We look after row crops on several farms and spray them with knapsacks, which is slow and puts people in the mist. We want a small tracked sprayer robot that one person steers by radio between the rows.

1. Carry 15 litres (15 kg) of liquid. The level must be visible from a few metres away, and the filling opening at least 80 mm wide.
2. Spray to both sides at once, with each side switched on its own: 1.2 L/min a side at 3 bar, from at least 600 mm above the ground. It must take our stock nozzles, which have a G1/4 male thread.
3. Drive at 0.4 m/s both ways and turn on the spot.
4. With a full tank, drive and stand on banks of 20 degrees, along and across, and hold there with the power off.
5. Work for 1.2 hours on one charge.
6. Fit the rows: at most 600 mm long and 800 mm high; at most 450 mm wide up to 300 mm above the ground, and 620 mm above that. Keep 40 mm clear under the belly when standing full.
7. Weigh no more than 20 kg empty, for two people to lift.
8. Take a snag of 50 N on a nozzle without bending.
9. Live with rain, mud and its own spray.
10. Have a stop button that can be reached from either side, and stop when the radio signal is lost.
11. Be charged, emptied and given new fuses without tools and without opening its body.
12. We need 100 a year.

The maker may be any small machinery firm with sheet-metal, machining, welding and assembly shops, and the usual outside suppliers for mouldings, castings, rubber, printed parts, coatings, electronics and standard components.

The designer's answer:

**What 15 litres on a bank asks for**

I estimate 17.5 kg dry, so the full machine weighs 32.5 kg, or 319 N.

- Climbing 20 degrees with rolling drag of 0.2: 319 × (0.34 + 0.19) = 169 N. At a sprocket pitch radius of 38 mm that is 3.2 N m a side.
- Turning on the spot, with friction of 0.7 and 282 mm of track on the ground: 0.7 × 319 × 0.282 / 4 = 15.7 N m. Over 290 mm between tracks this is 54 N a side. With 32 N of drag it takes 3.3 N m.
- Holding on the bank: 319 × 0.34 / 2 × 0.038 = 2.1 N m a side.

**Where the water, the motors and the pumps go**

| Choice | Taken | Alternative, and why it loses |
|---|---|---|
| Tank | On top of the hull | Between the tracks: the hull is 216 mm wide and at most 124 mm high inside, so 15 litres would need 560 mm of length |
| Motors | Crosswise, end to end in the tail | Lengthwise: each unit is 115 mm long, needs a bevel drive and reaches into the controller's space |
| Sprocket support | Own shaft and two bearings | On the gearhead's shaft: 262 N of peak pull, 27 mm in front of its face, puts 7 N m on its bearings |
| Road wheels | Six sprung arms | Fixed axles: one stone lifts the whole side |
| Pumps | One a side | One shared: it must give 2.4 L/min at 3 bar, and each side needs a valve |

The crosswise motors set the hull's width. Their faces stand 118 mm from the middle, and gearhead, motor and brake take 115 mm. This leaves 6 mm between the brakes.

**Drive without track pull on the gearhead**

Each side has a 12 V, 80 W motor with a 49:1 planetary gearhead: 6 N m rated, 10 N m peak, 100 rpm. Twelve teeth at a pitch of 20 mm give 0.4 m/s. The spring-applied brake holds 0.14 × 49 = 6.9 N m.

The motor's shaft slides into a keyed socket in a 17 mm stainless shaft. Two 6903 bearings sit 10.5 and 25.5 mm from the housing's foot. The sprocket is a cup that reaches back over the housing, so the track pulls at 24 mm, between the bearings. One M5 screw and a 4 mm washer clamp the hub.

**Tracks that stay on, and wheels that give**

The track is a bought rubber belt, 60 mm wide with 55 teeth. Horns inside it run in grooves of every wheel. The idler's axle slides 15 mm each way in slots, moved by an M6 draw bolt. Drawn fully back it gives about 15 × (1 + cos 30°) = 28 mm of slack for fitting the track.

Each road wheel swings in a welded fork under a 12 N/mm spring. Full, a wheel carries 319 / 6 = 53 N and its spring 53 × 33 / 30 = 58 N, inside its range of 11 to 106 N. From the empty height a wheel drops 2 mm and rises 7 mm.

**A dry hull under a wet tank**

Floor and side walls are one folded sheet, with welded nose and tail. The lid and switch panel seal on foam, and spacer washers fix its squeeze at 1 mm. Two one-way valves drain the floor. Charging socket, voltmeter and main switch sit on the front slope; three fuse holders open from the rear deck.

The clear tank holds about 18 litres to the brim. It nests in a tray on a rubber mat, and its neck is 96 mm wide inside. On a rough bank its weight and the tray's walls alone could let 15 kg fall on someone, so a 25 mm strap with a hand buckle runs over it and is screwed to both side walls of the tray.

**From tank to nozzle**

A strainer and hose lead to a fitting 141 mm up the tank's rear wall. A tee feeds both pumps through 12 × 8 mm hose. Each pump gives 1.6 L/min at 3 bar; the nozzle passes 1.2, and the pump's bypass takes back 0.4. All pressure joints are outside the hull. The pump leads hang in a drip loop and plug into M12 sockets.

Two steel masts carry pumps and nozzles, with the outlets near 690 mm. At the foot, 50 N × 509 mm over a section modulus of 238 mm³, across the tube's diagonal, makes 107 MPa, against 355. A crossbar between the masts holds the stop button. It opens the contactor and sets the brakes.

**Pieces and processes at 100 a year**

| Pieces | Material | Process, and what it asks |
|---|---|---|
| Hull, lid, tray, plinth, crossbar | 5052-H32, 2 mm | Laser, press brake; 2 mm inside radius; nuts pressed in before welding |
| Track frame plates | 6061-T6, 3 mm | Laser; pivot holes reamed in one jig for both plates |
| Forks, yokes | S235, mainly 3 mm | Laser, MIG; bridge tabs locate the fork's cheeks |
| Housings, sprockets | 6061-T6 | Turned; sprocket gaps milled |
| Drive shafts, axles, stop pins, wheel and idler collars | Stainless 303 | Turned from bar |
| Springs | Stainless 304 | Coiled, closed ends |
| Road wheels, idlers, nozzle heads | Acetal | Turned from rod |
| Masts | S355 tube | Sawn, drilled, welded |
| Skid plate | HDPE | Routed |
| Tank | Clear PET | Blow moulded; rounded edges, sloping sides to its panes |
| Cap | PP | Turned, thread chased |
| Gaskets; mat and stop | EPDM foam; EPDM | Cut flat from sheet; the stop cut to length from bar |

Only the tank needs a mould of its own. A welded clear box would avoid it, but would put seams at every edge of a tank that shakes.

Bought: tracks, gear motors, pumps, a 12.8 V 20 Ah battery, switchgear, receiver, bearings, seals, fittings, hoses, nozzles, the tank's strap and the loose hose with its squeeze bulb.

**Build and service**

1. Press in the hull's nuts and studs, weld and coat.
2. Build each track frame on its inner plate, with motor, forks and idler, and hang it on five hull studs.
3. From outside, add bearing housing, outer plate and sprocket, then the track.
4. Fit controller, battery and panel; close the lid.
5. Add masts, pumps, crossbar, plinth and tray, then the tank, its strap and its hoses.

**Check against the brief**

| Need | Verdict |
|---|---|
| 15 litres, visible, 80 mm opening | Met: about 18 litres, clear, 96 mm |
| Spray rate, height, G1/4, separate sides | Height, G1/4 and separate sides met; the rise to the nozzle costs 0.04 of the pump's 3 bar, so each bypass is set by a gauge at its spraying nozzle, to 3 bar there; rate and pattern are to be tested |
| 0.4 m/s, turning | Met: 3.3 N m needed, 6 rated |
| Bank of 20 degrees | Drive and brakes met. Across: with the centre of mass estimated at 210 mm it shifts 76 mm, and the road wheels' outer edge is at 162. Along: to be tested |
| 1.2 hours | Missed slightly: 256 Wh / 220 W = 1.16 h; at full rated load, 20 Ah / 23 A = 0.87 h. The battery must hold at least 1.2 h × 23 A = 27.6 Ah; at the present one's 2.4 kg for 20 Ah that is about 3.3 kg. With the same width and height it is 99 × 27.6 / 20 = 137 mm long instead of 99, which covers the front drain and puts two of its strap's nuts under the nose's deck; its room in the hull is to be worked out |
| Length, height | Met: 512 mm with the idler fully forward; about 700 mm |
| Width | Met: about 365 mm low down, 550 over the hose loops |
| Belly clearance | Met on the level: 46 − (58 − 37) / 12 × 33 / 30 = 44 mm standing full; 39 for a moment at full bump. Along a 20 degree bank the lower wheels carry about 90 N each, which leaves about 40 at them, but with the nose downhill only about 38 under the skid plate's front end, which reaches 72 mm past the front wheels. That is a slight miss: springs of about 16 N/mm instead of 12 bring it to about 40, to be measured |
| 20 kg empty | 17.5 kg by estimate, but 17.5 + 3.3 − 2.4 + 0.1 = 18.5 kg with the larger battery and the tank's strap: to be weighed. Motors and brakes can bear the 3% this adds to the full machine |
| 50 N snag | Mast met; the 2 mm deck under its foot takes 25 N m, so its bending is to be worked out and tested, with a wider nut plate if it yields; the nozzle head's 11.6 mm acetal spigot, cross-drilled for its bolt, and the bought nozzle to be tested |
| Rain, mud and its own spray | To be tested; the buyer must name the liquids, so that samples of the PET, the polyurethane hose and the EPDM seals can be soaked in them |
| Stop button, lost signal | Button met, between the masts, 648 mm up and 275 mm in from either side; the receiver has a fail-safe, and the stop on a lost signal is to be tested |
| Charging and fuses from outside | Met for charging and the three fuses on the deck. The pump and brake fuses are on the controller board inside the hull, out of reach, so they are self-resetting and need no change: switching off and on brings them back. I allow for 60 °C in there, where they hold about two thirds of their rating: 4 A leaves 2.7 for a pump's 2, and 2 A leaves 1.3 for the brakes' 1 |
| Emptying | Missed by the tap alone: its bore starts 45 mm above the tank's floor, which leaves about 3.4 litres. Met with a loose hose that comes with the machine: it goes in through the neck down to the floor, and its squeeze bulb lifts the liquid the 250 mm over the neck. Its other end lies in a bucket on the ground, 210 mm below the tank's floor, so it siphons off all but a puddle |
| 100 a year | One mould, otherwise bought pieces and ordinary sheet, turning, milling and welding work; the shop hours for two machines a week are still to be worked out |

Trade-offs I accept:

- Tank, tray and plinth must come off before the lid opens.
- The idler has no recoil spring, so a stone in the track loads its axle and draw bolt directly. This one stays open: that load is to be worked out, and the yoke gets a spring if they can't bear it.
- With the idler fully back, the draw bolt's head stands behind the outer plate and is awkward to reach.
- Without encoders the driver corrects the line by eye.
- The hose loops are the widest thing on the machine and will brush leaves.

The model that follows still has the 20 Ah battery and the 12 N/mm springs, and leaves out the loose hose. Next:

1. Try the strap with a full tank; no release before it holds.
2. Work out the larger battery's room, fit it and the stiffer springs, weigh the machine and measure its belly clearance on the bank; test the stop on a lost signal, and driving, braking and standing along the bank with a full tank. The release waits for these too.
3. Set both bypasses on the first machine and measure rate and pattern; then try the snag, rain, mud and spray, all before release.

design.py (build123d, millimetres) builds the pieces and their assembly, and ends with product, the parts list, where each made piece names the folder of its shop programs. Its other words: bodies: what moves as one, the first standing still; joins: how the copies of a body hold; joints: a tree, each at 0 in the pose drawn; stops: copies that meet at the end of a range; couples: gears, screws, belts and cables; rolls: how it runs on the floor; springs: their two ends; cables: drawn only; order: each copy with the way it comes from, and how far; show: about six seconds of the product at work; along: threaded on before the wire is fixed; carries: the load of its use; yearly: how many are made in a year; spec: the ratings, loads, sizes and flows of such a product; drives: what moves each axis; tools: tool points with their payload. Part 1 of 4:

FILE: design.py
"""Tracked sprayer: a radio-controlled crawler with a clear tank, two pumps and two nozzle masts.

x runs from the switch panel to the pumps, z is up, the machine's left side is -y.
"""
from functools import cache
from math import acos, atan2, cos, degrees, dist, radians, sin, tan

from build123d import *


LEFT, RIGHT = SIDES = (-1, 1)
UP = (Align.CENTER, Align.CENTER, Align.MIN)
DOWN = (Align.CENTER, Align.CENTER, Align.MAX)

# ---------------------------------------------------------------- Shop standards
SHEET, BEND_RADIUS = 2, 2
BEND_ZONE = SHEET + BEND_RADIUS
PLATE = 3
EDGE_BREAK, SMALL_BREAK = 0.5, 0.3
GASKET, GASKET_GAP = 3, 2  # closed-cell foam, free and squeezed
GASKET_SPACER = {3: (7, 3.2), 4: (9, 4.3)}  # washers in a gasket's holes, which the screws clamp: outside, bore
PANEL_SEAL, PANEL_SEAL_GAP = 1.5, 1.2  # flat rubber under each unit that passes through the hull, free and squeezed
SLIP_PLAY = 0.2  # between cut pieces that only lie against each other
SPIGOT_LENGTH, SPIGOT_FIT = 2.8, 0.04  # in a plate's reamed hole: so much over its size for a press, or under it to slip
SHAFT_GRIP = 0.008  # k5 to m5, in a ball bearing's bore
PIPE_THREAD = 13.157  # G1/4, ISO 228
PITCH = {3: 0.5, 4: 0.7, 5: 0.8, 6: 1, PIPE_THREAD: 1.337}
TAP_DRILL = {3: 2.5, 4: 3.3, 5: 4.2, 6: 5, PIPE_THREAD: 11.8}
CLEARANCE = {3: 3.4, 4: 4.5, 5: 5.5, 6: 6.6}
CLINCH = {3: (4.2, 6.3, 1.5), 4: (5.4, 7.9, 2)}  # self-clinching nuts: hole, body, height
STANDOFF = {3: 4.2, 4: 7.1}  # self-clinching standoffs: hole
DRILL_POINT, REAMING_STOCK = 118, 0.2
BEARINGS = {"608": (8, 22, 7, 12.5), "6001": (12, 28, 8, 17.1), "6903": (17, 30, 7, 21.2)}  # bore, outside, width, inner ring

# ---------------------------------------------------------------- Hull
HULL_END, HULL_SIDE, HULL_TOP = 250, 110, 174
HULL_INSIDE = HULL_SIDE - SHEET
FLOOR_Z = 50
FACE_BOTTOM, FACE_TOP = 75, 150
SLOPE_ANGLE = 25
CHIN_ANGLE = 30
DECK_END = HULL_END - (HULL_TOP - FACE_TOP) / tan(radians(SLOPE_ANGLE))
CHIN_END = HULL_END - (FACE_BOTTOM - FLOOR_Z) / tan(radians(CHIN_ANGLE))
FLOOR_END = CHIN_END - SHEET * sin(radians(CHIN_ANGLE))
HATCH_END, HATCH_SIDE = 140, 89
LID_FRONT, LID_REAR = -175, 156
LID_Z = HULL_TOP + GASKET_GAP
LID_SCREWS = [(x, s * 97) for x in (-115, -35, 45, 120) for s in SIDES] + [(e * 148, s * 45) for e in SIDES for s in SIDES]
SKID_LENGTH, SKID_WIDTH, SKID_THICKNESS, SKID_CORNER, SKID_SINK = 390, 200, 4, 15, 9.2
SKID_SCREWS = [(x, s * 88) for x in (-175, 0, 175) for s in SIDES]
DRAINS, DRAIN_HOLE, DRAIN_ROOM = [(e * 130, 0) for e in SIDES], 8, 12  # one-way valves in the floor

# Switch panel, in the plane of the front slope: x up the slope, y across
SLOPE_MIDDLE = ((HULL_END + DECK_END) / 2, (FACE_TOP + HULL_TOP) / 2)
FRONT_SLOPE = Pos(-SLOPE_MIDDLE[0], 0, SLOPE_MIDDLE[1]) * Rot(0, -SLOPE_ANGLE, 0)
REAR_SLOPE = Pos(SLOPE_MIDDLE[0], 0, SLOPE_MIDDLE[1]) * Rot(0, SLOPE_ANGLE, 0)
PANEL_SIZE, PANEL_CORNER = (48, 204), 4
SWITCH_WINDOW, METER_WINDOW, SOCKET_WINDOW = (34, 46), (31, 54), 24
PANEL_SCREWS = [(e * 16, y) for e in SIDES for y in (-95, -20, 54, 95)]
SOCKET_Y, SOCKET_THREAD, SOCKET_CAP = 68, 16, 26
METER_Y, METER_CUTOUT, METER_BEZEL = 20, (26.5, 49.5), (31, 54)
SWITCH_Y, SWITCH_CUTOUT, SWITCH_BEZEL = -56, (29, 41), (36, 48)
METER_DEPTH, SWITCH_DEPTH, TAG_Y, TAG_LENGTH = 18, 24, 12, 7
PANEL_FACE = FRONT_SLOPE * Pos(0, 0, GASKET_GAP + SHEET)
PANEL_UNITS = PANEL_FACE * Pos(0, 0, PANEL_SEAL_GAP)

# Rear deck and rear slope
DECK_UNITS_Z = HULL_TOP + PANEL_SEAL_GAP
AERIAL_AT, AERIAL_THREAD, AERIAL_FOOT = (176, 52), 6, 10
MAIN_FUSE, CHARGE_FUSE, CONTROL_FUSE = FUSES = [(180, y) for y in (-45, -15, 15)]
FUSE_THREAD, FUSE_FLANGE, FUSE_DEPTH, FUSE_TAG_Y = 16, 22, 30, 4
OUTLETS = [REAR_SLOPE * Pos(-14, y) for y in (-62, 62, 88)]  # left pump, right pump, stop button
OUTLET_THREAD, OUTLET_FLANGE, OUTLET_NOSE, OUTLET_DEPTH, OUTLET_PIN = 12, (17, 4), 9, 17, 2.5  # M12 connectors, IEC 61076-2
PLUG_LENGTH, PLUG_Z = 33, PANEL_SEAL_GAP + OUTLET_FLANGE[1]

# Battery and controller
BATTERY_SIZE, BATTERY_X = (99, 151, 95), -50
BATTERY_POLES, POLE_HEIGHT = [(e * 30, -60) for e in SIDES], 5
CRADLE_LENGTH, CRADLE_WALL, BATTERY_PLAY = 144, 22, 1
STRAP_WIDTH = 50
PAD_THICKNESS, PAD_SQUEEZED = 3, 2
BATTERY_STUDS = [(e * 63, s * 14) for e in SIDES for s in SIDES]
BATTERY_Z = FLOOR_Z + 2 * SHEET
CARRIER_SIZE, CARRIER_X, CARRIER_STANDOFF = (140, 170), 100, 8
CARRIER_Z = FLOOR_Z + CARRIER_STANDOFF
CARRIER = Pos(CARRIER_X, 0, CARRIER_Z)
CARRIER_SCREWS = [(x, s * 76) for x in (-61, 25) for s in SIDES]
BOARD_SIZE, BOARD_THICKNESS, BOARD_CORNER, BOARD_HOLE = (84, 128), 1.6, 3, 3.2
BOARD_X, BOARD_STANDOFF = 26, 10
BOARD_SCREWS = [(e * 37, k * 59) for e in SIDES for k in (-1, 0, 1)]
SUPPLY_PLUG, RADIO_PLUG, RELEASE_PLUG = (-34, -17), (-35, 19), (-35, -44)
MOTOR_PLUG, PUMP_PLUG, BRAKE_PLUG = (35, 22), (22, 56), (34, 48)  # the right side's; the left side's are mirrored
UNIT_X, CONTACTOR_Y, RECEIVER_Y, UNIT_EARS = -44, -52, 48, 20
CONTACTOR_SIZE, BLADE_X, BLADE_Y, BLADE_HEIGHT = (30, 30, 30), 9, 8, 8
UNIT_SCREWS = [(UNIT_X + e * UNIT_EARS, CONTACTOR_Y) for e in SIDES]
CLIPS_X, CLIP_Z, CLIP_PAD, CLIP_BORE, CLIP_RISE = (-150, -76, -10), 100, 20, 12, 2.5  # cable clips on the left wall

# ---------------------------------------------------------------- Running gear
TRACK_Y, TRACK_WIDTH, TRACK_TEETH = 145, 60, 55  # a pitch of 20
RIB_HEIGHT, RIB_BASE, RIB_TOP = 4, 9, 6
CARCASS = 4
TOOTH_HEIGHT, TOOTH_BASE, TOOTH_TOP = 6, 14, 10
HORN_HEIGHT, HORN_TOP, HORN_WIDTH = 6, 4, 10
CORD_DEPTH = 1.2  # pitch line above the root of the teeth
GROOVE_WIDTH, GROOVE_DEPTH = HORN_WIDTH + 2, HORN_HEIGHT + 1.5
SPROCKET_AT, SPROCKET_TEETH, SPROCKET_DIAMETER = (205, 105), 12, 74
IDLER_AT, IDLER_DIAMETER, IDLER_TRAVEL = (-194, 97), 78, 15
WHEEL_DIAMETER, WHEEL_WIDTH = 48, 34
WHEEL_Z = WHEEL_DIAMETER / 2 + TOOTH_HEIGHT + CARCASS + RIB_HEIGHT
WHEEL_EDGE, WHEEL_SHOULDER, WHEEL_GRIP = 1, 2, 0.09  # chamfer, step behind a bearing, interference

FRAME_GAP = 48
INNER_Y, OUTER_Y = TRACK_Y - FRAME_GAP / 2 - PLATE, TRACK_Y + FRAME_GAP / 2
MOUNT_GAP = INNER_Y - HULL_SIDE
FRAME_TOP, FRAME_BOTTOM, FRAME_NOSE_END, FRAME_REAR, FRAME_CORNER = 130, 66, -148, 174, 4
NOSE_RADIUS = IDLER_DIAMETER / 2 - 2
FRAME_NOSE = (IDLER_AT[0] + IDLER_TRAVEL, IDLER_AT[1])  # the idler's rearmost place: the track clears the plates at every setting
NOTCH_FROM, NOTCH_TO, NOTCH_Z = -143, -78, 107
SPROCKET_ROOM = 40

STATIONS = [15 + k * 141 for k in (-1, 0, 1)]  # x of each spring
SPRING_ARM, PIVOT_Z, SEAT_Z = 30, 76, 100
WHEEL_ARM = (33, WHEEL_Z - PIVOT_Z)
ARM_DROOP, ARM_BUMP, STOP_RADIUS = -4, 11, 15  # from where the empty machine stands
PIVOTS = [(x - SPRING_ARM, PIVOT_Z) for x in STATIONS]
WHEELS = [(x + WHEEL_ARM[0], WHEEL_Z) for x, _ in PIVOTS]
SEATS = [(x, SEAT_Z) for x in STATIONS]
GUIDE_PIN, BUMP_PIN = (-159, 124), (163, 84)
PINS = [(x, z + STOP_RADIUS) for x, z in PIVOTS] + [BUMP_PIN]
MOUNTS = [(47 + k * 97, 117) for k in (-1, 0, 1)] + [(-102, 80), (82, 80)]  # spacers that are screwed on to the hull's studs
TIES = [(-62, 80), (42, 80)]

SPACER_FLATS, SPACER_THREAD = 10, 14
SLEEVE_DIAMETER, MOUNT_STUD_LENGTH = 14, 25
PIN_DIAMETER, PIN_LENGTH, PIN_SPIGOT = 10, 5, 7
BUSH = (10, 12, 18, 4, 1)  # flanged plain bearing, ISO 3547: bore, outside, flange, length, flange thickness
SIDE_PLAY, RUNNING_PLAY = 0.4, 0.06
FORK_INSIDE = FRAME_GAP - 2 * (SIDE_PLAY + BUSH[4] + PLATE)
PIVOT_JOURNAL, PIVOT_HEAD, PIVOT_HEAD_HEIGHT = BUSH[3] + 2 * SIDE_PLAY, 14, 1.5
ARM_BOSS, ARM_EAR, ARM_SHOULDER, SLOT_PLAY = 9, 8.5, (28, -8.5, 6), 0.5
BRIDGE_WIDTH, BRIDGE_TOP, TAB_WIDTH, TAB_X, TAB_PLAY = 20, -6, 8, -4, 0.2
SPRING_WIRE, SPRING_DIAMETER, SPRING_COILS, SPRING_FREE, SPRING_FITTED = 2.2, 15, 8, 39, 36  # 12 N/mm: 11 N at full droop, 37 N as it stands, 106 N at full bump
GUIDE_DIAMETER, GUIDE_HEIGHT, GUIDE_HOLE, GUIDE_SPIGOT_LENGTH = 10, 6, 6, 2
SPRING_Z = PIVOT_Z + BRIDGE_TOP
SEAT_SIZE, SEAT_POCKET, SEAT_THREAD = 20, 16, 10
SEAT_POCKET_DEPTH = SPRING_Z + SPRING_FITTED - (SEAT_Z - SEAT_SIZE / 2)
AXLE_THREAD, IDLER_THREAD = 12, 13
WHEEL_COLLAR_DIAMETER, IDLER_COLLAR_DIAMETER, COLLAR_PLAY = 11, 16, 0.1
WHEEL_COLLAR_LENGTH = (FORK_INSIDE - WHEEL_WIDTH) / 2 - COLLAR_PLAY
AXLE_WASHER, AXLE_SCREW_LENGTH = (28, 2), 16

# Track tensioner
YOKE_INSIDE = FRAME_GAP - 2 * (SIDE_PLAY + PLATE)
IDLER_COLLAR_LENGTH = (YOKE_INSIDE - WHEEL_WIDTH) / 2 - COLLAR_PLAY
DRAW_BOLT_Z, DRAW_BOLT_LENGTH, DRAW_NUT_ROOM = 112, 55, 8
BLOCK_HEIGHT, BLOCK_TOP_WIDTH, BLOCK_SHOULDER = 30, 36, 15
YOKE_DEPTH, YOKE_EYE, YOKE_KNEE, YOKE_NOSE_BACK = 13, 10, 16, 8
YOKE_BAR_THICKNESS, YOKE_BAR_HEIGHT = 5, 18
YOKE_BAR_X = STATIONS[0] + SEAT_SIZE / 2 + IDLER_TRAVEL + DRAW_NUT_ROOM

# Track drive
MOTOR_DIAMETER, GEARHEAD_LENGTH, MOTOR_LENGTH, MOTOR_CIRCLE = 42, 39, 62, 35  # 42 mm planetary gearhead face
MOTOR_PILOT, MOTOR_PILOT_LENGTH = 22, 5
MOTOR_SHAFT, MOTOR_SHAFT_LENGTH, MOTOR_KEY = 10, 20, 3
MOTOR_POSTS, BRAKE_DIAMETER, BRAKE_LENGTH = [(-16, e * 9) for e in SIDES], 32, 14
MOTOR_ROOM, COLLAR_SPIGOT = 42.4, 45
HOUSING_FLANGE, HOUSING_FLANGE_HEIGHT, HOUSING_CIRCLE = 58, 6, 50
HOUSING_NOSE, HOUSING_LENGTH, HOUSING_LIP, HOUSING_SHOULDER = 38, 36, 27, 7
HOUSING_POCKET, HOUSING_POCKET_DEPTH = 8.5, 2.5
HOUSING_Y = INNER_Y + PLATE
DRIVE_BORE, DRIVE_OUTSIDE, DRIVE_BEARING_WIDTH, _ = BEARINGS["6903"]
DRIVE_SEAT = DRIVE_OUTSIDE - 0.02  # N7
DRIVE_SLEEVE_DIAMETER, DRIVE_SLEEVE_LENGTH = 20, 8
DRIVE_BEARINGS = [HOUSING_SHOULDER + k * (DRIVE_BEARING_WIDTH + DRIVE_SLEEVE_LENGTH) for k in (0, 1)]
JOURNAL_END = DRIVE_BEARINGS[1] + DRIVE_BEARING_WIDTH
CIRCLIP_Z, CIRCLIP_GROOVE, CIRCLIP_GROOVE_WIDTH = JOURNAL_END + COLLAR_PLAY, 31.4, 1.3  # DIN 472, 30 mm
SEAL_WIDTH = 5
HUB_Z, HUB_LENGTH, HUB_PLAY = JOURNAL_END + DRIVE_SLEEVE_LENGTH, 12, 0.03
SHAFT_COLLAR, SHAFT_START, SHAFT_END = 20, 3, HUB_Z + HUB_LENGTH - 0.5
SOCKET_DEPTH, SOCKET_DRILLED, SOCKET_KEYWAY_LENGTH, SOCKET_KEYWAY_TOP = 17, 20, 14.5, 6.4  # DIN 6885, 3 mm key
KEY_SIZE, KEY_LENGTH, KEYSEAT_DEPTH, KEYWAY_TOP = 5, 10, 3, 10.8  # DIN 6885, 5 mm key
KEY_Z = HUB_Z + KEY_LENGTH / 2 + 0.3
SPROCKET_WIDTH, SPROCKET_RECESS = 40, 41
SPROCKET_Y = HOUSING_Y + HUB_Z + HUB_LENGTH - SPROCKET_WIDTH
SPROCKET_GROOVE_ROOT = SPROCKET_DIAMETER - 2 * (TOOTH_HEIGHT + GROOVE_DEPTH)
GAP_PLAY, GAP_MUD_ROOM, GAP_CORNER = 0.3, 1.5, 3.2
HUB_WASHER = (24, 4)  # spans the sprocket's bore and clamps hub, sleeves and inner rings

# ---------------------------------------------------------------- Tank
PLINTH_SIZE, PLINTH_X, PLINTH_LAP = (234, 216, 27), -49.5, 18
RIVET_SIZE, RIVET_X, RIVET_DROP, RIVET_GRIP = 3, 106, 16, 2 * SHEET + SLIP_PLAY
PLINTH_Z = LID_Z + SHEET
POST_DIAMETER, POST_LENGTH, POST_THREAD = 12, PLINTH_SIZE[2] - SHEET, 12
POSTS = [(PLINTH_X + e * 68, s * 68) for e in SIDES for s in SIDES]
TRAY_SIZE, TRAY_X, TRAY_LAP = (369, 250, 40), -22.5, 15
TRAY_Z = PLINTH_Z + PLINTH_SIZE[2]
MAT_SIZE, MAT_X, MAT_HOLE = (300, 190, 3), -12, 13
TANK_STOP_SIZE, TANK_STOP_Z = (18, 150, 20), 233
TANK_Z = TRAY_Z + SHEET + MAT_SIZE[2]
TANK_FRONT, TANK_REAR, TANK_WIDTH, TANK_HEIGHT = -203, 158, 242, 240
TANK_WALL = 2
TANK_RECESS_X, TANK_RECESS_Z = -186, (95, 130)
TANK_SHOULDER, TANK_SHOULDER_X = 223, (-35, 5)
TANK_CORNER, TANK_BROW, TANK_EDGE = 30, 50, 28
PANE_SIZE, PANE_AT, PANE_DEPTH, PANE_CORNER = (272, 142), (-14, 120), 3, 10
CHANNEL_WIDTH, CHANNEL_DEPTH = 44, 5
NECK_X, NECK_DIAMETER, NECK_HEIGHT, NECK_ROOT = 75, 100, 28, 2
NECK_PITCH, NECK_TURNS, NECK_THREAD_START, NECK_THREAD = 6, 1.5, 9, (1.5, 2.5, 1.3)  # depth, root, crest
CAP_DIAMETER, CAP_HEIGHT, CAP_EDGE = 110, 27, 4
CAP_TOP, CAP_BORE, CAP_GROOVE, CAP_GROOVE_WIDTH, CAP_RELIEF, CAP_VENT = 3, 100.8, 104, 3, 9, 2.5
CAP_Z = TANK_Z + TANK_SHOULDER + NECK_HEIGHT + GASKET_GAP + CAP_TOP - CAP_HEIGHT
CAP_GROOVE_START = TANK_Z + TANK_SHOULDER + NECK_THREAD_START - CAP_Z + 0.35
CAP_RELIEF_DIAMETER = CAP_GROOVE + 0.2
CAP_GASKET = (103, 90)
TANK_STRAP, TANK_STRAP_X, TANK_STRAP_Z = (25, 1.5), -60, 13  # width and thickness; height of its screws above the tray's underside
BUCKLE = (34, 44, 11)
TAP_Z, TAP_TILT, BULKHEAD_Z = 51, 20, 141
TANK_PORT, PORT_HOLE = 16, 16.5
PORT_SEAL, PORT_SEAL_GAP = (26, TANK_PORT, 2), 1.7

# ---------------------------------------------------------------- Pumps, masts and hoses
MAST_X, MAST_Y, MAST_SIZE = 187, 100, 15
MAST_WALL, MAST_CORNER, MAST_LENGTH = 1.5, 2, 436
FOOT_SIZE, FOOT_THICKNESS, FOOT_MARGIN, FOOT_SCREW_STEP = 39, 5, 10, 22
NUT_PLATE_MARGIN = 7
FOOT_SCREWS = [(-FOOT_SCREW_STEP, 0), (-FOOT_SCREW_STEP, -FOOT_SCREW_STEP), (0, -FOOT_SCREW_STEP)]
MAST_Z = HULL_TOP + FOOT_THICKNESS
MAST_FACE = MAST_Y + MAST_SIZE / 2
CROSSBAR_Z, CROSSBAR_WIDTH, CROSSBAR_WALL, CROSSBAR_EAR, CROSSBAR_BOLTS = 567, 80, 12, 27, (10, 20)
STOP_BOX, STOP_BOX_SCREWS, STOP_GLAND = (68, 68, 53), [(e * 24, e * 24) for e in SIDES], (12.5, 52, 36)
STOP_STATION = Pos(MAST_X, 0, CROSSBAR_Z + SHEET)
MAST_CLIPS_Z, MAST_CLIP_PAD, STOP_LEAD = (300, 420, 540), 11, 5  # up the back of the right mast
PUMP_X, PUMP_Y, PUMP_Z, PUMP_ROLL = 150, 152, 249, 15
PUMP_DIAMETER, PUMP_BASE, PUMP_FOOT, PUMP_PORT = 46, 27, 4, 30
PUMP_SCREWS = [(e * 16, s * 28) for e in SIDES for s in SIDES]
PUMP_TIES, PUMP_RIB, PUMP_TIE_LENGTH = [(e * 17, s * 17) for e in SIDES for s in SIDES], 9, 32
BRACKET_PAD, BRACKET_DROP, BRACKET_BOTTOM, BRACKET_TOP = (46, 70), 43, 184, 325
HEAD_DIAMETER, HEAD_HEIGHT, HEAD_SPIGOT, HEAD_SPIGOT_LENGTH = 32, 42, 11.6, 25
HEAD_INLET, HEAD_BOLT, HEAD_PASSAGE, HEAD_THREAD, HEAD_EDGE = 14, -13, 6, 11, 1
HEAD_FLAT, FITTING_THREAD = 12.5, 10
HEAD_SEAL, HEAD_SEAL_GAP = (18, 13.2, 1.5), 1.2
HEAD_Z = MAST_Z + MAST_LENGTH
MAST_HOLES = [MAST_LENGTH + HEAD_BOLT] + [CROSSBAR_Z + z - MAST_Z for z in CROSSBAR_BOLTS]
HOSE_DIAMETER, HOSE_BORE = 12, 8  # tube for push-in fittings, ISO 14743
FITTING_DIAMETER, FITTING_REACH, FITTING_DEPTH, COLLET = 18, 22, 15, 3
FITTING_STOP = FITTING_REACH - FITTING_DEPTH
RISER, DROPPER, ELBOW_SWIVEL = 98, 76, 35
LOOP_RADIUS = 160
TEE_AT = (238, 0, 182)
BULKHEAD_REACH, BULKHEAD_ANGLE = 27, 45
BULKHEAD_STEM, BARB_LENGTH, BARB_CREST = 14, 16, 9
PICKUP_WAY = [(80, 141), (5, 100), (-80, 46)]
STRAINER_AT, STRAINER_TILT = (-122, 25), 20


# ================================================================ Shapes that many pieces use
def polar(radius, angle, centre=(0, 0)):
    return centre[0] + radius * cos(radians(angle)), centre[1] + radius * sin(radians(angle))


def bolt_circle(diameter, centre=(0, 0), start=45):
    return [polar(diameter / 2, start + 90 * k, centre) for k in range(4)]


def tangents(circles):
    """For circles (x, y, r) in anticlockwise order: the outward normal of the straight that leaves each."""
    return [degrees(atan2(b[1] - a[1], b[0] - a[0]) - acos((a[2] - b[2]) / dist(a[:2], b[:2]))) for a, b in zip(circles, circles[1:] + circles[:1])]


def wrapped(circles, grow=0):
    """The face inside a band that is drawn tight round the circles."""
    normals = tangents(circles)
    with BuildSketch() as face:
        with BuildLine():
            for k, (x, y, r) in enumerate(circles):
                ahead = circles[(k + 1) % len(circles)]
                CenterArc((x, y), r + grow, normals[k - 1], (normals[k] - normals[k - 1]) % 360)
                Line(polar(r + grow, normals[k], (x, y)), polar(ahead[2] + grow, normals[k], ahead))
        make_face()
    return face.sketch


def rounded(*corners):
    """A polygon of corners (x, y) or (x, y, radius)."""
    with BuildSketch() as face:
        with BuildLine():
            Polyline(*[c[:2] for c in corners], close=True)
        make_face()
        for x, y, radius in (c for c in corners if len(c) == 3):
            fillet(face.vertices().sort_by_distance((x, y, 0))[0], radius)
    return face.sketch


def hexagon(across_flats):
    with BuildSketch() as face:
        RegularPolygon(across_flats / 2, 6, major_radius=False)
    return face.sketch


def bent(*points):
    """The section of a folded sheet: one face follows the points, and the metal lies to their left."""
    points = [Vector(p) for p in points]
    ways = [(b - a).normalized() for a, b in zip(points, points[1:])]
    near, far = [], []
    for p, before, after in zip(points, ways[:1] + ways, ways + ways[-1:]):
        mitre = Vector(-before.Y - after.Y, before.X + after.X) * (SHEET / (1 + before.dot(after)))
        turn = before.cross(after).Z
        radii = [(), ()] if abs(turn) < 1e-9 else [(BEND_ZONE,), (BEND_RADIUS,)][:: 1 if turn > 0 else -1]
        near.append((p.X, p.Y, *radii[0]))
        far.append((p.X + mitre.X, p.Y + mitre.Y, *radii[1]))
    return rounded(*near, *far[::-1])


def drilled_depth(size, thread):
    return round(thread + 3 * PITCH[size] + 0.5)


def drill_shape(diameter, depth):
    """A drilled hole from z = 0 down, with its point."""
    with BuildPart() as hole:
        with BuildSketch(Plane.XZ):
            Polygon((0, 0), (0, -depth - diameter / 2 / tan(radians(DRILL_POINT / 2))), (diameter / 2, -depth), (diameter / 2, 0), align=None)
        revolve(axis=Axis.Z)
    return hole.part


@cache
def tapped_hole(size, thread):
    """A blind tapped hole from z = 0 down."""
    with BuildPart() as hole:
        Cylinder(size / 2, thread, align=DOWN)
        add(drill_shape(TAP_DRILL[size], drilled_depth(size, thread)))
    return hole.part


def rims(part, diameter):
    return part.edges().filter_by(GeomType.CIRCLE).filter_by(lambda e: abs(2 * e.radius - diameter) < 1e-6)


def make_ring(outside, bore, length, edge=0):
    with BuildPart() as ring:
        Cylinder(outside / 2, length, align=UP)
        Hole(bore / 2)
        if edge:
            chamfer(rims(ring, outside), edge)
    return ring.part


def make_rod(diameter, length, size, thread):
    """A round bar, tapped at both ends."""
    with BuildPart() as rod:
        Cylinder(diameter / 2, length, align=UP)
        chamfer(rims(rod, diameter), EDGE_BREAK)
        with Locations(Pos(0, 0, length), Rot(180, 0, 0)):
            add(tapped_hole(size, thread), mode=Mode.SUBTRACT)
    return rod.part


def lapped_pan(size, lap):
    """A folded pan on z = 0; its end walls lap round the corners, which stay open at the floor."""
    length, width, height = size
    lap_y, lap_z = width / 2 + SHEET + SLIP_PLAY, BEND_ZONE + SHEET
    with BuildPart() as pan:
        for plane, half, reach in ((Plane.YZ, width / 2, length / 2), (Plane.XZ, length / 2, width / 2)):
            with BuildSketch(plane):
                add(bent((-half, height), (-half, 0), (half, 0), (half, height)))
            extrude(amount=reach - BEND_ZONE, both=True)
        with BuildSketch(Plane.XY.offset(lap_z)):
            with PolarLocations(0, 2):
                add(bent((length / 2 - lap, -lap_y), (length / 2, -lap_y), (length / 2, lap_y), (length / 2 - lap, lap_y)))
        extrude(amount=height - lap_z, dir=(0, 0, 1))
    return pan.part


# ================================================================ Hull
def make_tub():
    """Floor, side walls and the two flanges under the lid, in one folded sheet."""
    with BuildPart() as tub:
        with BuildSketch(Plane.YZ):
            add(bent((-HULL_SIDE, FLOOR_Z + 2 * BEND_ZONE), (-HULL_SIDE, FLOOR_Z), (HULL_SIDE, FLOOR_Z), (HULL_SIDE, FLOOR_Z + 2 * BEND_ZONE)))
        extrude(amount=FLOOR_END, both=True)
        # The walls run on past the floor, with a bend relief at each end of the top flanges; the welder fills these, which are drawn open
        relief_z, relief_x = HULL_TOP - BEND_ZONE - SHEET, HATCH_END + SHEET
        half = [(FLOOR_END, FLOOR_Z + BEND_ZONE), (HULL_END, FACE_BOTTOM, BEND_ZONE), (HULL_END, FACE_TOP, BEND_ZONE), (DECK_END, HULL_TOP, BEND_ZONE), (relief_x, HULL_TOP), (relief_x, relief_z)]
        with BuildSketch(Plane.XZ.offset(HULL_INSIDE), Plane.XZ.offset(-HULL_SIDE)):
            add(rounded(*half, *[(-x, *rest) for x, *rest in half[::-1]]))
        extrude(amount=SHEET)
        with BuildSketch(Plane.YZ):
            add(bent((HULL_SIDE, relief_z), (HULL_SIDE, HULL_TOP), (HATCH_SIDE, HULL_TOP)))
            add(bent((-HATCH_SIDE, HULL_TOP), (-HULL_SIDE, HULL_TOP), (-HULL_SIDE, relief_z)))
        extrude(amount=HATCH_END, both=True)
        with BuildSketch(Plane.XZ):
            with Locations(SPROCKET_AT):
                Circle((COLLAR_SPIGOT + SLIP_PLAY) / 2)
            with Locations(*MOUNTS):
                Circle(5 / 2)
        extrude(amount=HULL_SIDE, both=True, mode=Mode.SUBTRACT)
        with BuildSketch(Plane.XY.offset(FLOOR_Z)):
            with Locations(*SKID_SCREWS):
                Circle(CLINCH[4][0] / 2)
            with Locations(*[(BATTERY_X + x, y) for x, y in BATTERY_STUDS]):
                Circle(4 / 2)
            with Locations(*[(CARRIER_X + x, y) for x, y in CARRIER_SCREWS]):
                Circle(STANDOFF[4] / 2)
            with Locations(*DRAINS):
                Circle(DRAIN_HOLE / 2)
        extrude(amount=SHEET, mode=Mode.SUBTRACT)
        with Locations(*[(x, y, HULL_TOP) for x, y in LID_SCREWS if abs(x) < HATCH_END]):
            Hole(CLINCH[4][0] / 2, SHEET)
    return tub.part


def end_section(end):
    """Chin, face, slope and deck of the nose (-1) or the tail (1)."""
    points = [(CHIN_END, FLOOR_Z), (HULL_END, FACE_BOTTOM), (HULL_END, FACE_TOP), (DECK_END, HULL_TOP), (HATCH_END, HULL_TOP)]
    return bent(*[(end * x, z) for x, z in points[::end]])


def panel_windows():
    with BuildSketch() as windows:
        with Locations((0, SWITCH_Y)):
            RectangleRounded(*SWITCH_WINDOW, 2)
        with Locations((0, METER_Y)):
            RectangleRounded(*METER_WINDOW, 2)
        with Locations((0, SOCKET_Y)):
            Circle(SOCKET_WINDOW / 2)
    return windows.sketch


def make_nose():
    with BuildPart() as nose:
        with BuildSketch(Plane.XZ):
            add(end_section(-1))
        extrude(amount=HULL_INSIDE, both=True)
        with BuildSketch(Plane(FRONT_SLOPE)):
            add(panel_windows())
            with Locations(*PANEL_SCREWS):
                Circle(CLINCH[3][0] / 2)
        extrude(amount=-SHEET, mode=Mode.SUBTRACT)
        with Locations(*[(x, y, HULL_TOP) for x, y in LID_SCREWS if x < -HATCH_END]):
            Hole(CLINCH[4][0] / 2, SHEET)
    return nose.part


def foot_screws(side):
    return [(MAST_X + x, side * (MAST_Y + y)) for x, y in FOOT_SCREWS]


def make_tail():
    with BuildPart() as tail:
        with BuildSketch(Plane.XZ):
            add(end_section(1))
        extrude(amount=HULL_INSIDE, both=True)
        with BuildSketch(Plane.XY.offset(HULL_TOP)):
            with Locations(*[(x, y) for x, y in LID_SCREWS if x > HATCH_END]):
                Circle(CLINCH[4][0] / 2)
            with Locations(*foot_screws(LEFT), *foot_screws(RIGHT)):
                Circle(CLEARANCE[5] / 2)
            with Locations(*FUSES):
                Circle(FUSE_THREAD / 2 + SLIP_PLAY)
            with Locations(AERIAL_AT):
                Circle(CLEARANCE[AERIAL_THREAD] / 2)
        extrude(amount=-SHEET, mode=Mode.SUBTRACT)
        with Locations(*OUTLETS):
            Hole(OUTLET_THREAD / 2 + SLIP_PLAY, SHEET)
    return tail.part


def lid_outline(hole):
    with BuildSketch() as outline:
        with Locations(((LID_FRONT + LID_REAR) / 2, 0)):
            RectangleRounded(LID_REAR - LID_FRONT, 2 * HULL_SIDE, 3)
        with Locations(*LID_SCREWS):
            Circle(hole / 2, mode=Mode.SUBTRACT)
    return outline.sketch


def make_lid():
    with BuildPart() as lid:
        extrude(lid_outline(CLEARANCE[4]), amount=SHEET)
        with Locations(*POSTS):
            Hole(CLEARANCE[5] / 2)
    return lid.part


def make_lid_gasket():
    with BuildPart() as gasket:
        with BuildSketch():
            add(lid_outline(GASKET_SPACER[4][0]))
            RectangleRounded(2 * HATCH_END, 2 * HATCH_SIDE, 3, mode=Mode.SUBTRACT)
        extrude(amount=GASKET)
    return gasket.part


def make_skid_plate():
    with BuildPart() as skid:
        with BuildSketch():
            RectangleRounded(SKID_LENGTH, SKID_WIDTH, SKID_CORNER)
        extrude(amount=-SKID_THICKNESS)
        with Locations(*SKID_SCREWS):
            CounterSinkHole(CLEARANCE[4] / 2, SKID_SINK / 2, counter_sink_angle=90)
        with Locations(*DRAINS):
            Hole(DRAIN_ROOM / 2)
    return skid.part


def panel_outline(hole):
    with BuildSketch() as outline:
        RectangleRounded(*PANEL_SIZE, PANEL_CORNER)
        with Locations(*PANEL_SCREWS):
            Circle(hole / 2, mode=Mode.SUBTRACT)
    return outline.sketch


def make_switch_panel():
    with BuildPart() as panel:
        with BuildSketch():
            add(panel_outline(CLEARANCE[3]))
            with Locations((0, SOCKET_Y)):
                Circle(SOCKET_THREAD / 2 + 0.15, mode=Mode.SUBTRACT)
            with Locations((0, METER_Y)):
                Rectangle(*METER_CUTOUT, mode=Mode.SUBTRACT)
            with Locations((0, SWITCH_Y)):
                Rectangle(*SWITCH_CUTOUT, mode=Mode.SUBTRACT)
        extrude(amount=SHEET)
    return panel.part


def make_panel_gasket():
    with BuildPart() as gasket:
        with BuildSketch():
            add(panel_outline(GASKET_SPACER[3][0]))
            add(panel_windows(), mode=Mode.SUBTRACT)
        extrude(amount=GASKET)
    return gasket.part


def make_battery_cradle():
    side = (BATTERY_SIZE[1] + BATTERY_PLAY) / 2 + SHEET
    with BuildPart() as cradle:
        with BuildSketch(Plane.YZ):
            add(bent((-side - BEND_RADIUS, CRADLE_WALL), (-side - BEND_RADIUS, 0), (side + BEND_RADIUS, 0), (side + BEND_RADIUS, CRADLE_WALL)))
        extrude(amount=CRADLE_LENGTH / 2, both=True)
        with Locations(*BATTERY_STUDS):
            Hole(CLEARANCE[4] / 2)
    return cradle.part


def make_battery_strap():
    leg, top = (BATTERY_SIZE[0] + BATTERY_PLAY) / 2, BATTERY_SIZE[2] + PAD_SQUEEZED
    with BuildPart() as strap:
        with BuildSketch(Plane.XZ):
            add(bent((-CRADLE_LENGTH / 2, 0), (-leg, 0), (-leg, top), (leg, top), (leg, 0), (CRADLE_LENGTH / 2, 0)))
        extrude(amount=STRAP_WIDTH / 2, both=True)
        with Locations(*BATTERY_STUDS):
            Hole(CLEARANCE[4] / 2)
    return strap.part


def make_battery_pad():
    with BuildPart() as pad:
        with BuildSketch():
            RectangleRounded(BATTERY_SIZE[0] - 10, STRAP_WIDTH, 3)
        extrude(amount=PAD_THICKNESS)
    return pad.part


def make_board_carrier():
    with BuildPart() as carrier:
        with BuildSketch():
            RectangleRounded(*CARRIER_SIZE, 5)
        extrude(amount=SHEET)
        with Locations(*CARRIER_SCREWS):
            Hole(CLEARANCE[4] / 2)
        with Locations(*[(BOARD_X + x, y) for x, y in BOARD_SCREWS]):
            Hole(STANDOFF[3] / 2)
        with Locations(*UNIT_SCREWS):
            Hole(CLINCH[3][0] / 2)
    return carrier.part


def make_controller_board():
    with BuildPart() as board:
        with BuildSketch():
            RectangleRounded(*BOARD_SIZE, BOARD_CORNER)
        extrude(amount=BOARD_THICKNESS)
        with Locations(*BOARD_SCREWS):
            Hole(BOARD_HOLE / 2)
    return board.part


# ================================================================ Track
PITCH_RISE = TOOTH_HEIGHT + CORD_DEPTH
TRACK_WHEELS = [(*IDLER_AT, IDLER_DIAMETER / 2), (*WHEELS[0], WHEEL_DIAMETER / 2), (*WHEELS[-1], WHEEL_DIAMETER / 2), (*SPROCKET_AT, SPROCKET_DIAMETER / 2 - TOOTH_HEIGHT)]


def track_spans():
    """The pitch line as arcs and straights: (length, wheel, normal at the start, True on an arc)."""
    normals, spans = tangents(TRACK_WHEELS), []
    for k, wheel in enumerate(TRACK_WHEELS):
        ahead = TRACK_WHEELS[(k + 1) % len(TRACK_WHEELS)]
        spans.append((radians((normals[k] - normals[k - 1]) % 360) * (wheel[2] + PITCH_RISE), wheel, normals[k - 1], True))
        spans.append((dist(polar(wheel[2], normals[k], wheel), polar(ahead[2], normals[k], ahead)), wheel, normals[k], False))
    return spans


def on_track(teeth):
    """The place on the wheels' line so many teeth on from the middle road wheel; its y axis points outward."""
    spans = track_spans()
    length = sum(span[0] for span in spans)
    left = (sum(span[0] for span in spans[:3]) + WHEELS[1][0] - WHEELS[0][0] + teeth * length / TRACK_TEETH) % length
    for span, wheel, normal, arc in spans:
        if left <= span:
            normal += degrees(left / (wheel[2] + PITCH_RISE)) if arc else 0
            return Location(polar(0 if arc else left, normal + 90, polar(wheel[2], normal, wheel)), normal - 90)
        left -= span


def sprocket_phase():
    """The angle at which a tooth of the track lies in the sprocket."""
    tooth = max((on_track(k).position for k in range(TRACK_TEETH)), key=lambda p: p.X)
    return degrees(atan2(tooth.Y - SPROCKET_AT[1], tooth.X - SPROCKET_AT[0]))


def lug(base, top, start, end):
    """A trapezoid from height start to end; its flanks run on 1 into what it stands on."""
    sink = 1 if start > end else -1
    base += (base - top) / abs(end - start)
    return rounded((-base / 2, start + sink), (base / 2, start + sink), (top / 2, end), (-top / 2, end))


def make_track():
    """A bought endless rubber track, its cords buried on the pitch line; drawn as it lies on its wheels."""
    tread = TOOTH_HEIGHT + CARCASS
    pitches = [on_track(k) for k in range(TRACK_TEETH)]
    with BuildPart() as track:
        with BuildSketch():
            add(wrapped(TRACK_WHEELS, tread))
            add(wrapped(TRACK_WHEELS, TOOTH_HEIGHT), mode=Mode.SUBTRACT)
            with Locations(*pitches):
                add(lug(TOOTH_BASE, TOOTH_TOP, TOOTH_HEIGHT, 0))
        extrude(amount=TRACK_WIDTH / 2, both=True)
        with BuildSketch():  # guide horns
            with Locations(*pitches):
                add(lug(TOOTH_TOP - 1, HORN_TOP, 0, -HORN_HEIGHT))
        extrude(amount=HORN_WIDTH / 2, both=True)
        for half in SIDES:  # two staggered rows of ribs
            with BuildSketch():
                with Locations(*[on_track(k + half / 4) for k in range(TRACK_TEETH)]):
                    add(lug(RIB_BASE, RIB_TOP, tread, tread + RIB_HEIGHT))
            extrude(amount=TRACK_WIDTH / 2, dir=(0, 0, half))
    return track.part


# ================================================================ Track frame
def frame_outline(*rear):
    """A side plate from its round nose to the corners given, with the holes that both plates have."""
    with BuildSketch() as outline:
        add(wrapped([(*FRAME_NOSE, NOSE_RADIUS), (FRAME_NOSE_END, FRAME_BOTTOM + FRAME_CORNER, FRAME_CORNER), (FRAME_NOSE_END, FRAME_TOP - FRAME_CORNER, FRAME_CORNER)]))
        add(rounded((FRAME_NOSE_END, FRAME_BOTTOM), *rear, (FRAME_NOSE_END, FRAME_TOP)))
        with Locations(IDLER_AT):
            SlotCenterToCenter(2 * IDLER_TRAVEL + 6 - CLEARANCE[6], CLEARANCE[6], mode=Mode.SUBTRACT)
        with Locations(*PIVOTS, *PINS):
            Circle(PIN_SPIGOT / 2, mode=Mode.SUBTRACT)
        with Locations(*SEATS, *MOUNTS, *TIES):
            Circle(CLEARANCE[5] / 2, mode=Mode.SUBTRACT)
    return outline.sketch


def make_outer_plate():
    notch = [(NOTCH_TO, FRAME_TOP, FRAME_CORNER), (NOTCH_TO, NOTCH_Z, FRAME_CORNER), (NOTCH_FROM, NOTCH_Z, FRAME_CORNER), (NOTCH_FROM, FRAME_TOP, FRAME_CORNER)]
    with BuildPart() as plate:
        with BuildSketch():
            add(frame_outline((FRAME_REAR, FRAME_BOTTOM, FRAME_CORNER), (FRAME_REAR, FRAME_TOP, FRAME_CORNER), *notch))
            with Locations(SPROCKET_AT):
                Circle(SPROCKET_ROOM, mode=Mode.SUBTRACT)
            with Locations(GUIDE_PIN):
                Circle(PIN_SPIGOT / 2, mode=Mode.SUBTRACT)
        extrude(amount=PLATE)
    return plate.part


def make_inner_plate():
    with BuildPart() as plate:
        with BuildSketch():
            add(frame_outline((FRAME_REAR, FRAME_BOTTOM), (FRAME_REAR, FRAME_TOP)))
            add(wrapped([(*SPROCKET_AT, HOUSING_FLANGE / 2), (FRAME_REAR, FRAME_TOP - FRAME_CORNER, FRAME_CORNER), (FRAME_REAR, FRAME_BOTTOM + FRAME_CORNER, FRAME_CORNER)]))
        extrude(amount=PLATE)
        with Locations(SPROCKET_AT):
            Hole((MOTOR_PILOT + SLIP_PLAY) / 2)
        with Locations(*bolt_circle(MOTOR_CIRCLE, SPROCKET_AT, 0), *bolt_circle(HOUSING_CIRCLE, SPROCKET_AT)):
            Hole(CLEARANCE[4] / 2)
    return plate.part


def make_frame_spacer():
    """Hexagon bar, tapped at both ends; at a mount it is the nut that clamps the inner plate, and a socket turns it from outside."""
    with BuildPart() as spacer:
        extrude(hexagon(SPACER_FLATS), amount=FRAME_GAP)
        with Locations(Pos(0, 0, FRAME_GAP), Rot(180, 0, 0)):
            add(tapped_hole(5, SPACER_THREAD), mode=Mode.SUBTRACT)
    return spacer.part


def make_mount_sleeve():
    return make_ring(SLEEVE_DIAMETER, CLEARANCE[5], MOUNT_GAP, SMALL_BREAK)


def make_stop_pin():
    """Its spigot is pressed into a side plate, and takes the blows; the screw only keeps it there."""
    with BuildPart() as pin:
        Cylinder(PIN_DIAMETER / 2, PIN_LENGTH, align=UP)
        Cylinder((PIN_SPIGOT + SPIGOT_FIT) / 2, PIN_LENGTH + SPIGOT_LENGTH, align=UP)
        chamfer([pin.edges().sort_by(Axis.Z)[k] for k in (0, -1)], SMALL_BREAK)
        Hole(5 / 2)
    return pin.part


def make_pivot_nut():
    """A swing arm's journal; its spigot lies in a reamed hole of the side plate."""
    with BuildPart() as nut:
        Cylinder((BUSH[0] - RUNNING_PLAY) / 2, PIVOT_JOURNAL, align=UP)
        chamfer(nut.edges().sort_by(Axis.Z)[-1], SMALL_BREAK)
        Cylinder((PIN_SPIGOT - SPIGOT_FIT) / 2, PIVOT_JOURNAL + SPIGOT_LENGTH, align=UP)
        chamfer(nut.edges().sort_by(Axis.Z)[-1], SMALL_BREAK)
        extrude(hexagon(PIVOT_HEAD), amount=-PIVOT_HEAD_HEIGHT)
        Hole(5 / 2)
    return nut.part


def make_swing_arm():
    """One cheek of a road wheel's fork. The ends of the arc slot are the arm's two stops."""
    ears = [(*polar(STOP_RADIUS, angle), ARM_EAR) for angle in (90 - ARM_BUMP, 90 - ARM_DROOP)]
    inset = degrees(SLOT_PLAY / STOP_RADIUS)
    with BuildPart() as arm:
        with BuildSketch():
            add(wrapped([(0, 0, ARM_BOSS), (*WHEEL_ARM, ARM_BOSS), ARM_SHOULDER]))
            add(wrapped([(0, 0, ARM_BOSS), *ears]))
            with BuildLine(mode=Mode.PRIVATE) as slot:
                CenterArc((0, 0), STOP_RADIUS, 90 - ARM_BUMP + inset, ARM_BUMP - ARM_DROOP - 2 * inset)
            SlotArc(slot.edge(), PIN_DIAMETER + 2 * SLOT_PLAY, mode=Mode.SUBTRACT)
            with Locations((SPRING_ARM + TAB_X, BRIDGE_TOP - PLATE / 2)):
                Rectangle(TAB_WIDTH + TAB_PLAY, PLATE + TAB_PLAY, mode=Mode.SUBTRACT)
        extrude(amount=PLATE)
        Hole(BUSH[1] / 2)
        with Locations(WHEEL_ARM):
            Hole(CLEARANCE[5] / 2)
    return arm.part


def make_arm_bridge():
    with BuildPart() as bridge:
        with BuildSketch():
            Rectangle(BRIDGE_WIDTH, FORK_INSIDE)
            with Locations((TAB_X, 0)):
                Rectangle(TAB_WIDTH, FORK_INSIDE + 2 * PLATE - 1)
        extrude(amount=PLATE)
        Hole(GUIDE_HOLE / 2)
    return bridge.part


def make_spring_guide():
    """Centres the spring's foot; its spigot is plug-welded in the bridge."""
    with BuildPart() as guide:
        Cylinder(GUIDE_DIAMETER / 2, GUIDE_HEIGHT, align=DOWN)
        chamfer(guide.edges().sort_by(Axis.Z)[0], EDGE_BREAK)
        Cylinder((GUIDE_HOLE - SLIP_PLAY) / 2, GUIDE_SPIGOT_LENGTH, align=UP)
    return guide.part


def make_spring():
    return make_ring(SPRING_DIAMETER, SPRING_DIAMETER - 2 * SPRING_WIRE, SPRING_FITTED)


def seat_block(height):
    """A bar between the side plates, screwed at both ends, with the spring's pocket in its underside."""
    with BuildPart() as block:
        with Locations((0, 0, -SEAT_SIZE / 2)):
            Box(SEAT_SIZE, FRAME_GAP, height, align=UP)
            Cylinder(SEAT_POCKET / 2, SEAT_POCKET_DEPTH, align=UP, mode=Mode.SUBTRACT)
        with Locations(*[Pos(0, s * FRAME_GAP / 2, 0) * Rot(-90 * s, 0, 0) for s in SIDES]):
            add(tapped_hole(5, SEAT_THREAD), mode=Mode.SUBTRACT)
    return block.part


def make_spring_seat():
    return seat_block(SEAT_SIZE)


def make_tension_block():
    """The front spring's seat; the yoke slides on its shoulders, and the draw bolt pulls on its thread."""
    with BuildPart() as block:
        add(seat_block(BLOCK_HEIGHT))
        with Locations(*[(0, s * FRAME_GAP / 2, BLOCK_SHOULDER - SEAT_SIZE / 2) for s in SIDES]):
            Box(SEAT_SIZE, FRAME_GAP - BLOCK_TOP_WIDTH, BLOCK_HEIGHT, align=UP, mode=Mode.SUBTRACT)
        with Locations(Pos(0, 0, DRAW_BOLT_Z - SEAT_Z) * Rot(0, 90, 0)):
            Hole(6 / 2)
    return block.part


def make_yoke_leg():
    """Its round nose shields the idler and travels with it; the axle goes up into the slot."""
    middle, end, slot = DRAW_BOLT_Z - IDLER_AT[1], YOKE_BAR_X - IDLER_AT[0], BEARINGS["6001"][0] + 2 * SLIP_PLAY
    with BuildPart() as leg:
        with BuildSketch():
            Circle(NOSE_RADIUS)
            add(rounded((0, -NOSE_RADIUS), (NOSE_RADIUS, -NOSE_RADIUS), (NOSE_RADIUS, NOSE_RADIUS), (YOKE_NOSE_BACK, NOSE_RADIUS), (YOKE_NOSE_BACK, 0), (0, 0)), mode=Mode.SUBTRACT)
            add(wrapped([(0, 0, YOKE_EYE), (YOKE_KNEE, middle, YOKE_DEPTH / 2)]))
            with Locations((YOKE_KNEE, middle)):
                Rectangle(end - YOKE_KNEE, YOKE_DEPTH, align=(Align.MIN, Align.CENTER))
            SlotCenterPoint((0, -NOSE_RADIUS), (0, 0), slot, mode=Mode.SUBTRACT)
        extrude(amount=PLATE)
    return leg.part


def make_yoke_bar():
    with BuildPart() as bar:
        with BuildSketch():
            RectangleRounded(YOKE_BAR_HEIGHT, YOKE_INSIDE + 2 * PLATE, 2)
        extrude(amount=YOKE_BAR_THICKNESS)
        Hole(CLEARANCE[6] / 2)
    return bar.part


def make_wheel(diameter, bearing):
    """A drum with a groove for the guide horns and a bearing seat in each face."""
    _, outside, width, _ = BEARINGS[bearing]
    with BuildPart() as wheel:
        Cylinder(diameter / 2, WHEEL_WIDTH)
        chamfer(rims(wheel, diameter), WHEEL_EDGE)
        with BuildSketch(Plane.XZ):
            with Locations((diameter / 2, 0)):
                Rectangle(2 * GROOVE_DEPTH, GROOVE_WIDTH)
        revolve(axis=Axis.Z, mode=Mode.SUBTRACT)
        Hole(outside / 2 - WHEEL_SHOULDER)
        with Locations((0, 0, WHEEL_WIDTH / 2), (0, 0, -WHEEL_WIDTH / 2)):
            Cylinder((outside - WHEEL_GRIP) / 2, 2 * width, mode=Mode.SUBTRACT)
        chamfer([e for e in rims(wheel, outside - WHEEL_GRIP) if abs(e.center().Z) > WHEEL_WIDTH / 2 - 1], EDGE_BREAK)
    return wheel.part


def make_road_wheel():
    return make_wheel(WHEEL_DIAMETER, "608")


def make_idler():
    return make_wheel(IDLER_DIAMETER, "6001")


def make_axle(bearing, length, shoulder, size, thread):
    """Each bearing's inner ring is pressed up to the shoulder between them."""
    bore, _, width, _ = BEARINGS[bearing]
    with BuildPart() as axle:
        Cylinder((bore + SHAFT_GRIP) / 2, length, align=UP)
        chamfer(axle.edges().filter_by(GeomType.CIRCLE), EDGE_BREAK)
        with Locations((0, 0, length / 2)):
            Cylinder(shoulder / 2, WHEEL_WIDTH - 2 * width)
        with Locations(Pos(0, 0, length), Rot(180, 0, 0)):
            add(tapped_hole(size, thread), mode=Mode.SUBTRACT)
    return axle.part


def make_wheel_axle():
    return make_axle("608", FORK_INSIDE, WHEEL_COLLAR_DIAMETER, 5, AXLE_THREAD)


def make_idler_axle():
    return make_axle("6001", FRAME_GAP, IDLER_COLLAR_DIAMETER, 6, IDLER_THREAD)


def make_wheel_collar():
    return make_ring(WHEEL_COLLAR_DIAMETER, BEARINGS["608"][0] + COLLAR_PLAY, WHEEL_COLLAR_LENGTH)


def make_idler_collar():
    return make_ring(IDLER_COLLAR_DIAMETER, BEARINGS["6001"][0] + COLLAR_PLAY, IDLER_COLLAR_LENGTH)


def make_axle_washer():
    return make_ring(AXLE_WASHER[0], CLEARANCE[6], AXLE_WASHER[1])


# ================================================================ Track drive
def make_motor_collar():
    """A boss that is welded on to the hull's wall, with its spigot in the wall's hole; the bearing housing's screws go into it."""
    with BuildPart() as collar:
        Cylinder(HOUSING_FLANGE / 2, MOUNT_GAP, align=UP)
        Cylinder(COLLAR_SPIGOT / 2, SHEET, align=DOWN)
        chamfer(collar.edges().sort_by(Axis.Z)[0], SMALL_BREAK)
        Hole(MOTOR_ROOM / 2)
        chamfer(rims(collar, MOTOR_ROOM).sort_by(Axis.Z)[-1], EDGE_BREAK)
        with Locations(*bolt_circle(HOUSING_CIRCLE)):
            Hole(4 / 2)
    return collar.part

def make_bearing_housing():
    """The gearhead's pilot enters the bore of its foot, which is bored in line with the bearings' seat."""
    with BuildPart() as housing:
        Cylinder(HOUSING_FLANGE / 2, HOUSING_FLANGE_HEIGHT, align=UP)
        Cylinder(HOUSING_NOSE / 2, HOUSING_LENGTH, align=UP)
        Hole(MOTOR_PILOT / 2)
        chamfer(rims(housing, MOTOR_PILOT).sort_by(Axis.Z)[0], SMALL_BREAK)
        with Locations((0, 0, HOUSING_FLANGE_HEIGHT)):
            Cylinder(HOUSING_LIP / 2, HOUSING_LENGTH, align=UP, mode=Mode.SUBTRACT)
        with Locations((0, 0, HOUSING_SHOULDER)):
            Cylinder(DRIVE_SEAT / 2, HOUSING_LENGTH, align=UP, mode=Mode.SUBTRACT)
        chamfer(housing.edges().filter_by(GeomType.CIRCLE).group_by(Axis.Z)[-1], EDGE_BREAK)
        with Locations((0, 0, CIRCLIP_Z)):
            Cylinder(CIRCLIP_GROOVE / 2, CIRCLIP_GROOVE_WIDTH, align=UP, mode=Mode.SUBTRACT)
        with Locations(*bolt_circle(MOTOR_CIRCLE, start=0)):  # room for the heads of the motor's screws
            add(drill_shape(HOUSING_POCKET, HOUSING_POCKET_DEPTH), rotation=(180, 0, 0), mode=Mode.SUBTRACT)
        with Locations(*bolt_circle(HOUSING_CIRCLE)):
            Hole(CLEARANCE[4] / 2)
    return housing.part


def make_drive_shaft():
    """Measured from the housing's foot. The motor's keyed shaft slides into its socket."""
    with BuildPart() as shaft:
        with Locations((0, 0, SHAFT_START)):
            Cylinder((DRIVE_BORE - HUB_PLAY) / 2, SHAFT_END - SHAFT_START, align=UP)
            chamfer(shaft.edges().sort_by(Axis.Z)[-1], EDGE_BREAK)
            Cylinder((DRIVE_BORE + SHAFT_GRIP) / 2, JOURNAL_END - SHAFT_START, align=UP)
            Cylinder(SHAFT_COLLAR / 2, DRIVE_BEARINGS[0] - SHAFT_START, align=UP)
            Cylinder(MOTOR_SHAFT / 2, SOCKET_DEPTH, align=UP, mode=Mode.SUBTRACT)
            chamfer(rims(shaft, MOTOR_SHAFT).sort_by(Axis.Z)[0], EDGE_BREAK)
            add(drill_shape(MOTOR_SHAFT - REAMING_STOCK, SOCKET_DRILLED), rotation=(180, 0, 0), mode=Mode.SUBTRACT)
            Box(SOCKET_KEYWAY_TOP, MOTOR_KEY, SOCKET_KEYWAY_LENGTH, align=(Align.MIN, Align.CENTER, Align.MIN), mode=Mode.SUBTRACT)
        with Locations((0, 0, SHAFT_END)):
            add(tapped_hole(5, AXLE_THREAD), mode=Mode.SUBTRACT)
        with BuildSketch(Plane.YZ.offset(DRIVE_BORE / 2)):
            with Locations((0, KEY_Z)):
                SlotOverall(KEY_LENGTH, KEY_SIZE, rotation=90)
        extrude(amount=-KEYSEAT_DEPTH, mode=Mode.SUBTRACT)
    return shaft.part


def make_drive_sleeve():
    return make_ring(DRIVE_SLEEVE_DIAMETER, DRIVE_BORE + COLLAR_PLAY, DRIVE_SLEEVE_LENGTH, SMALL_BREAK)


def tooth_gap():
    """One gap of the sprocket, on the x axis: the track's tooth with play at its flanks and room for mud under it."""
    tip, slope = SPROCKET_DIAMETER / 2 - TOOTH_HEIGHT, (TOOTH_BASE - TOOTH_TOP) / 2 / TOOTH_HEIGHT
    floor, mouth = ((tip + rise, TOOTH_TOP / 2 + GAP_PLAY + slope * rise) for rise in (-GAP_MUD_ROOM, 1.5 * TOOTH_HEIGHT))
    return rounded(mouth, (*floor, GAP_CORNER), (floor[0], -floor[1], GAP_CORNER), (mouth[0], -mouth[1]))


def make_sprocket():
    """A toothed cup that reaches back over the bearing housing, so that the track pulls between the bearings."""
    with BuildPart() as sprocket:
        Cylinder(SPROCKET_DIAMETER / 2, SPROCKET_WIDTH, align=UP)
        with BuildSketch(Plane.XZ):
            with Locations((SPROCKET_DIAMETER / 2, TRACK_Y - SPROCKET_Y)):
                Rectangle(SPROCKET_DIAMETER - SPROCKET_GROOVE_ROOT, GROOVE_WIDTH)
        revolve(axis=Axis.Z, mode=Mode.SUBTRACT)
        Cylinder(SPROCKET_RECESS / 2, SPROCKET_WIDTH - HUB_LENGTH, align=UP, mode=Mode.SUBTRACT)
        Hole(DRIVE_BORE / 2)
        chamfer(rims(sprocket, DRIVE_BORE).sort_by(Axis.Z)[0], EDGE_BREAK)
        Box(KEYWAY_TOP, KEY_SIZE, SPROCKET_WIDTH, align=(Align.MIN, Align.CENTER, Align.MIN), mode=Mode.SUBTRACT)
        with BuildSketch():
            with PolarLocations(0, SPROCKET_TEETH):
                add(tooth_gap())
        extrude(amount=SPROCKET_WIDTH, dir=(0, 0, 1), mode=Mode.SUBTRACT)
    return sprocket.part


def make_hub_washer():
    return make_ring(HUB_WASHER[0], CLEARANCE[5], HUB_WASHER[1])


# ================================================================ Tank and its tray
def make_plinth():
    """Stands upside down on the lid; it is drawn with its floor at z = 0. A rivet closes each corner's lap."""
    with BuildPart() as plinth:
        add(lapped_pan(PLINTH_SIZE, PLINTH_LAP))
        with Locations(*[(x - PLINTH_X, y) for x, y in POSTS]):
            Hole(CLEARANCE[5] / 2)
        with Locations(*[Pos(e * RIVET_X, 0, RIVET_DROP) * Rot(90, 0, 0) for e in SIDES]):
            Hole((RIVET_SIZE + SLIP_PLAY) / 2)
    return plinth.part


def make_post():
    return make_rod(POST_DIAMETER, POST_LENGTH, 5, POST_THREAD)


def make_tray():
    """Its open corners drain it."""
    with BuildPart() as tray:
        add(lapped_pan(TRAY_SIZE, TRAY_LAP))
        with Locations(Pos(TANK_STRAP_X - TRAY_X, 0, TANK_STRAP_Z) * Rot(90, 0, 0)):  # nuts for the tank's strap
            Hole(CLINCH[4][0] / 2)
        with Locations(*[(x - TRAY_X, y) for x, y in POSTS]):
            Hole(CLEARANCE[5] / 2)
    return tray.part


def make_tank_stop():
    """A rubber bar on the tray's front wall; the tank's foot meets it, and the tap stays free."""
    with BuildPart() as stop:
        Box(*TANK_STOP_SIZE, align=(Align.MIN, Align.CENTER, Align.CENTER))
    return stop.part
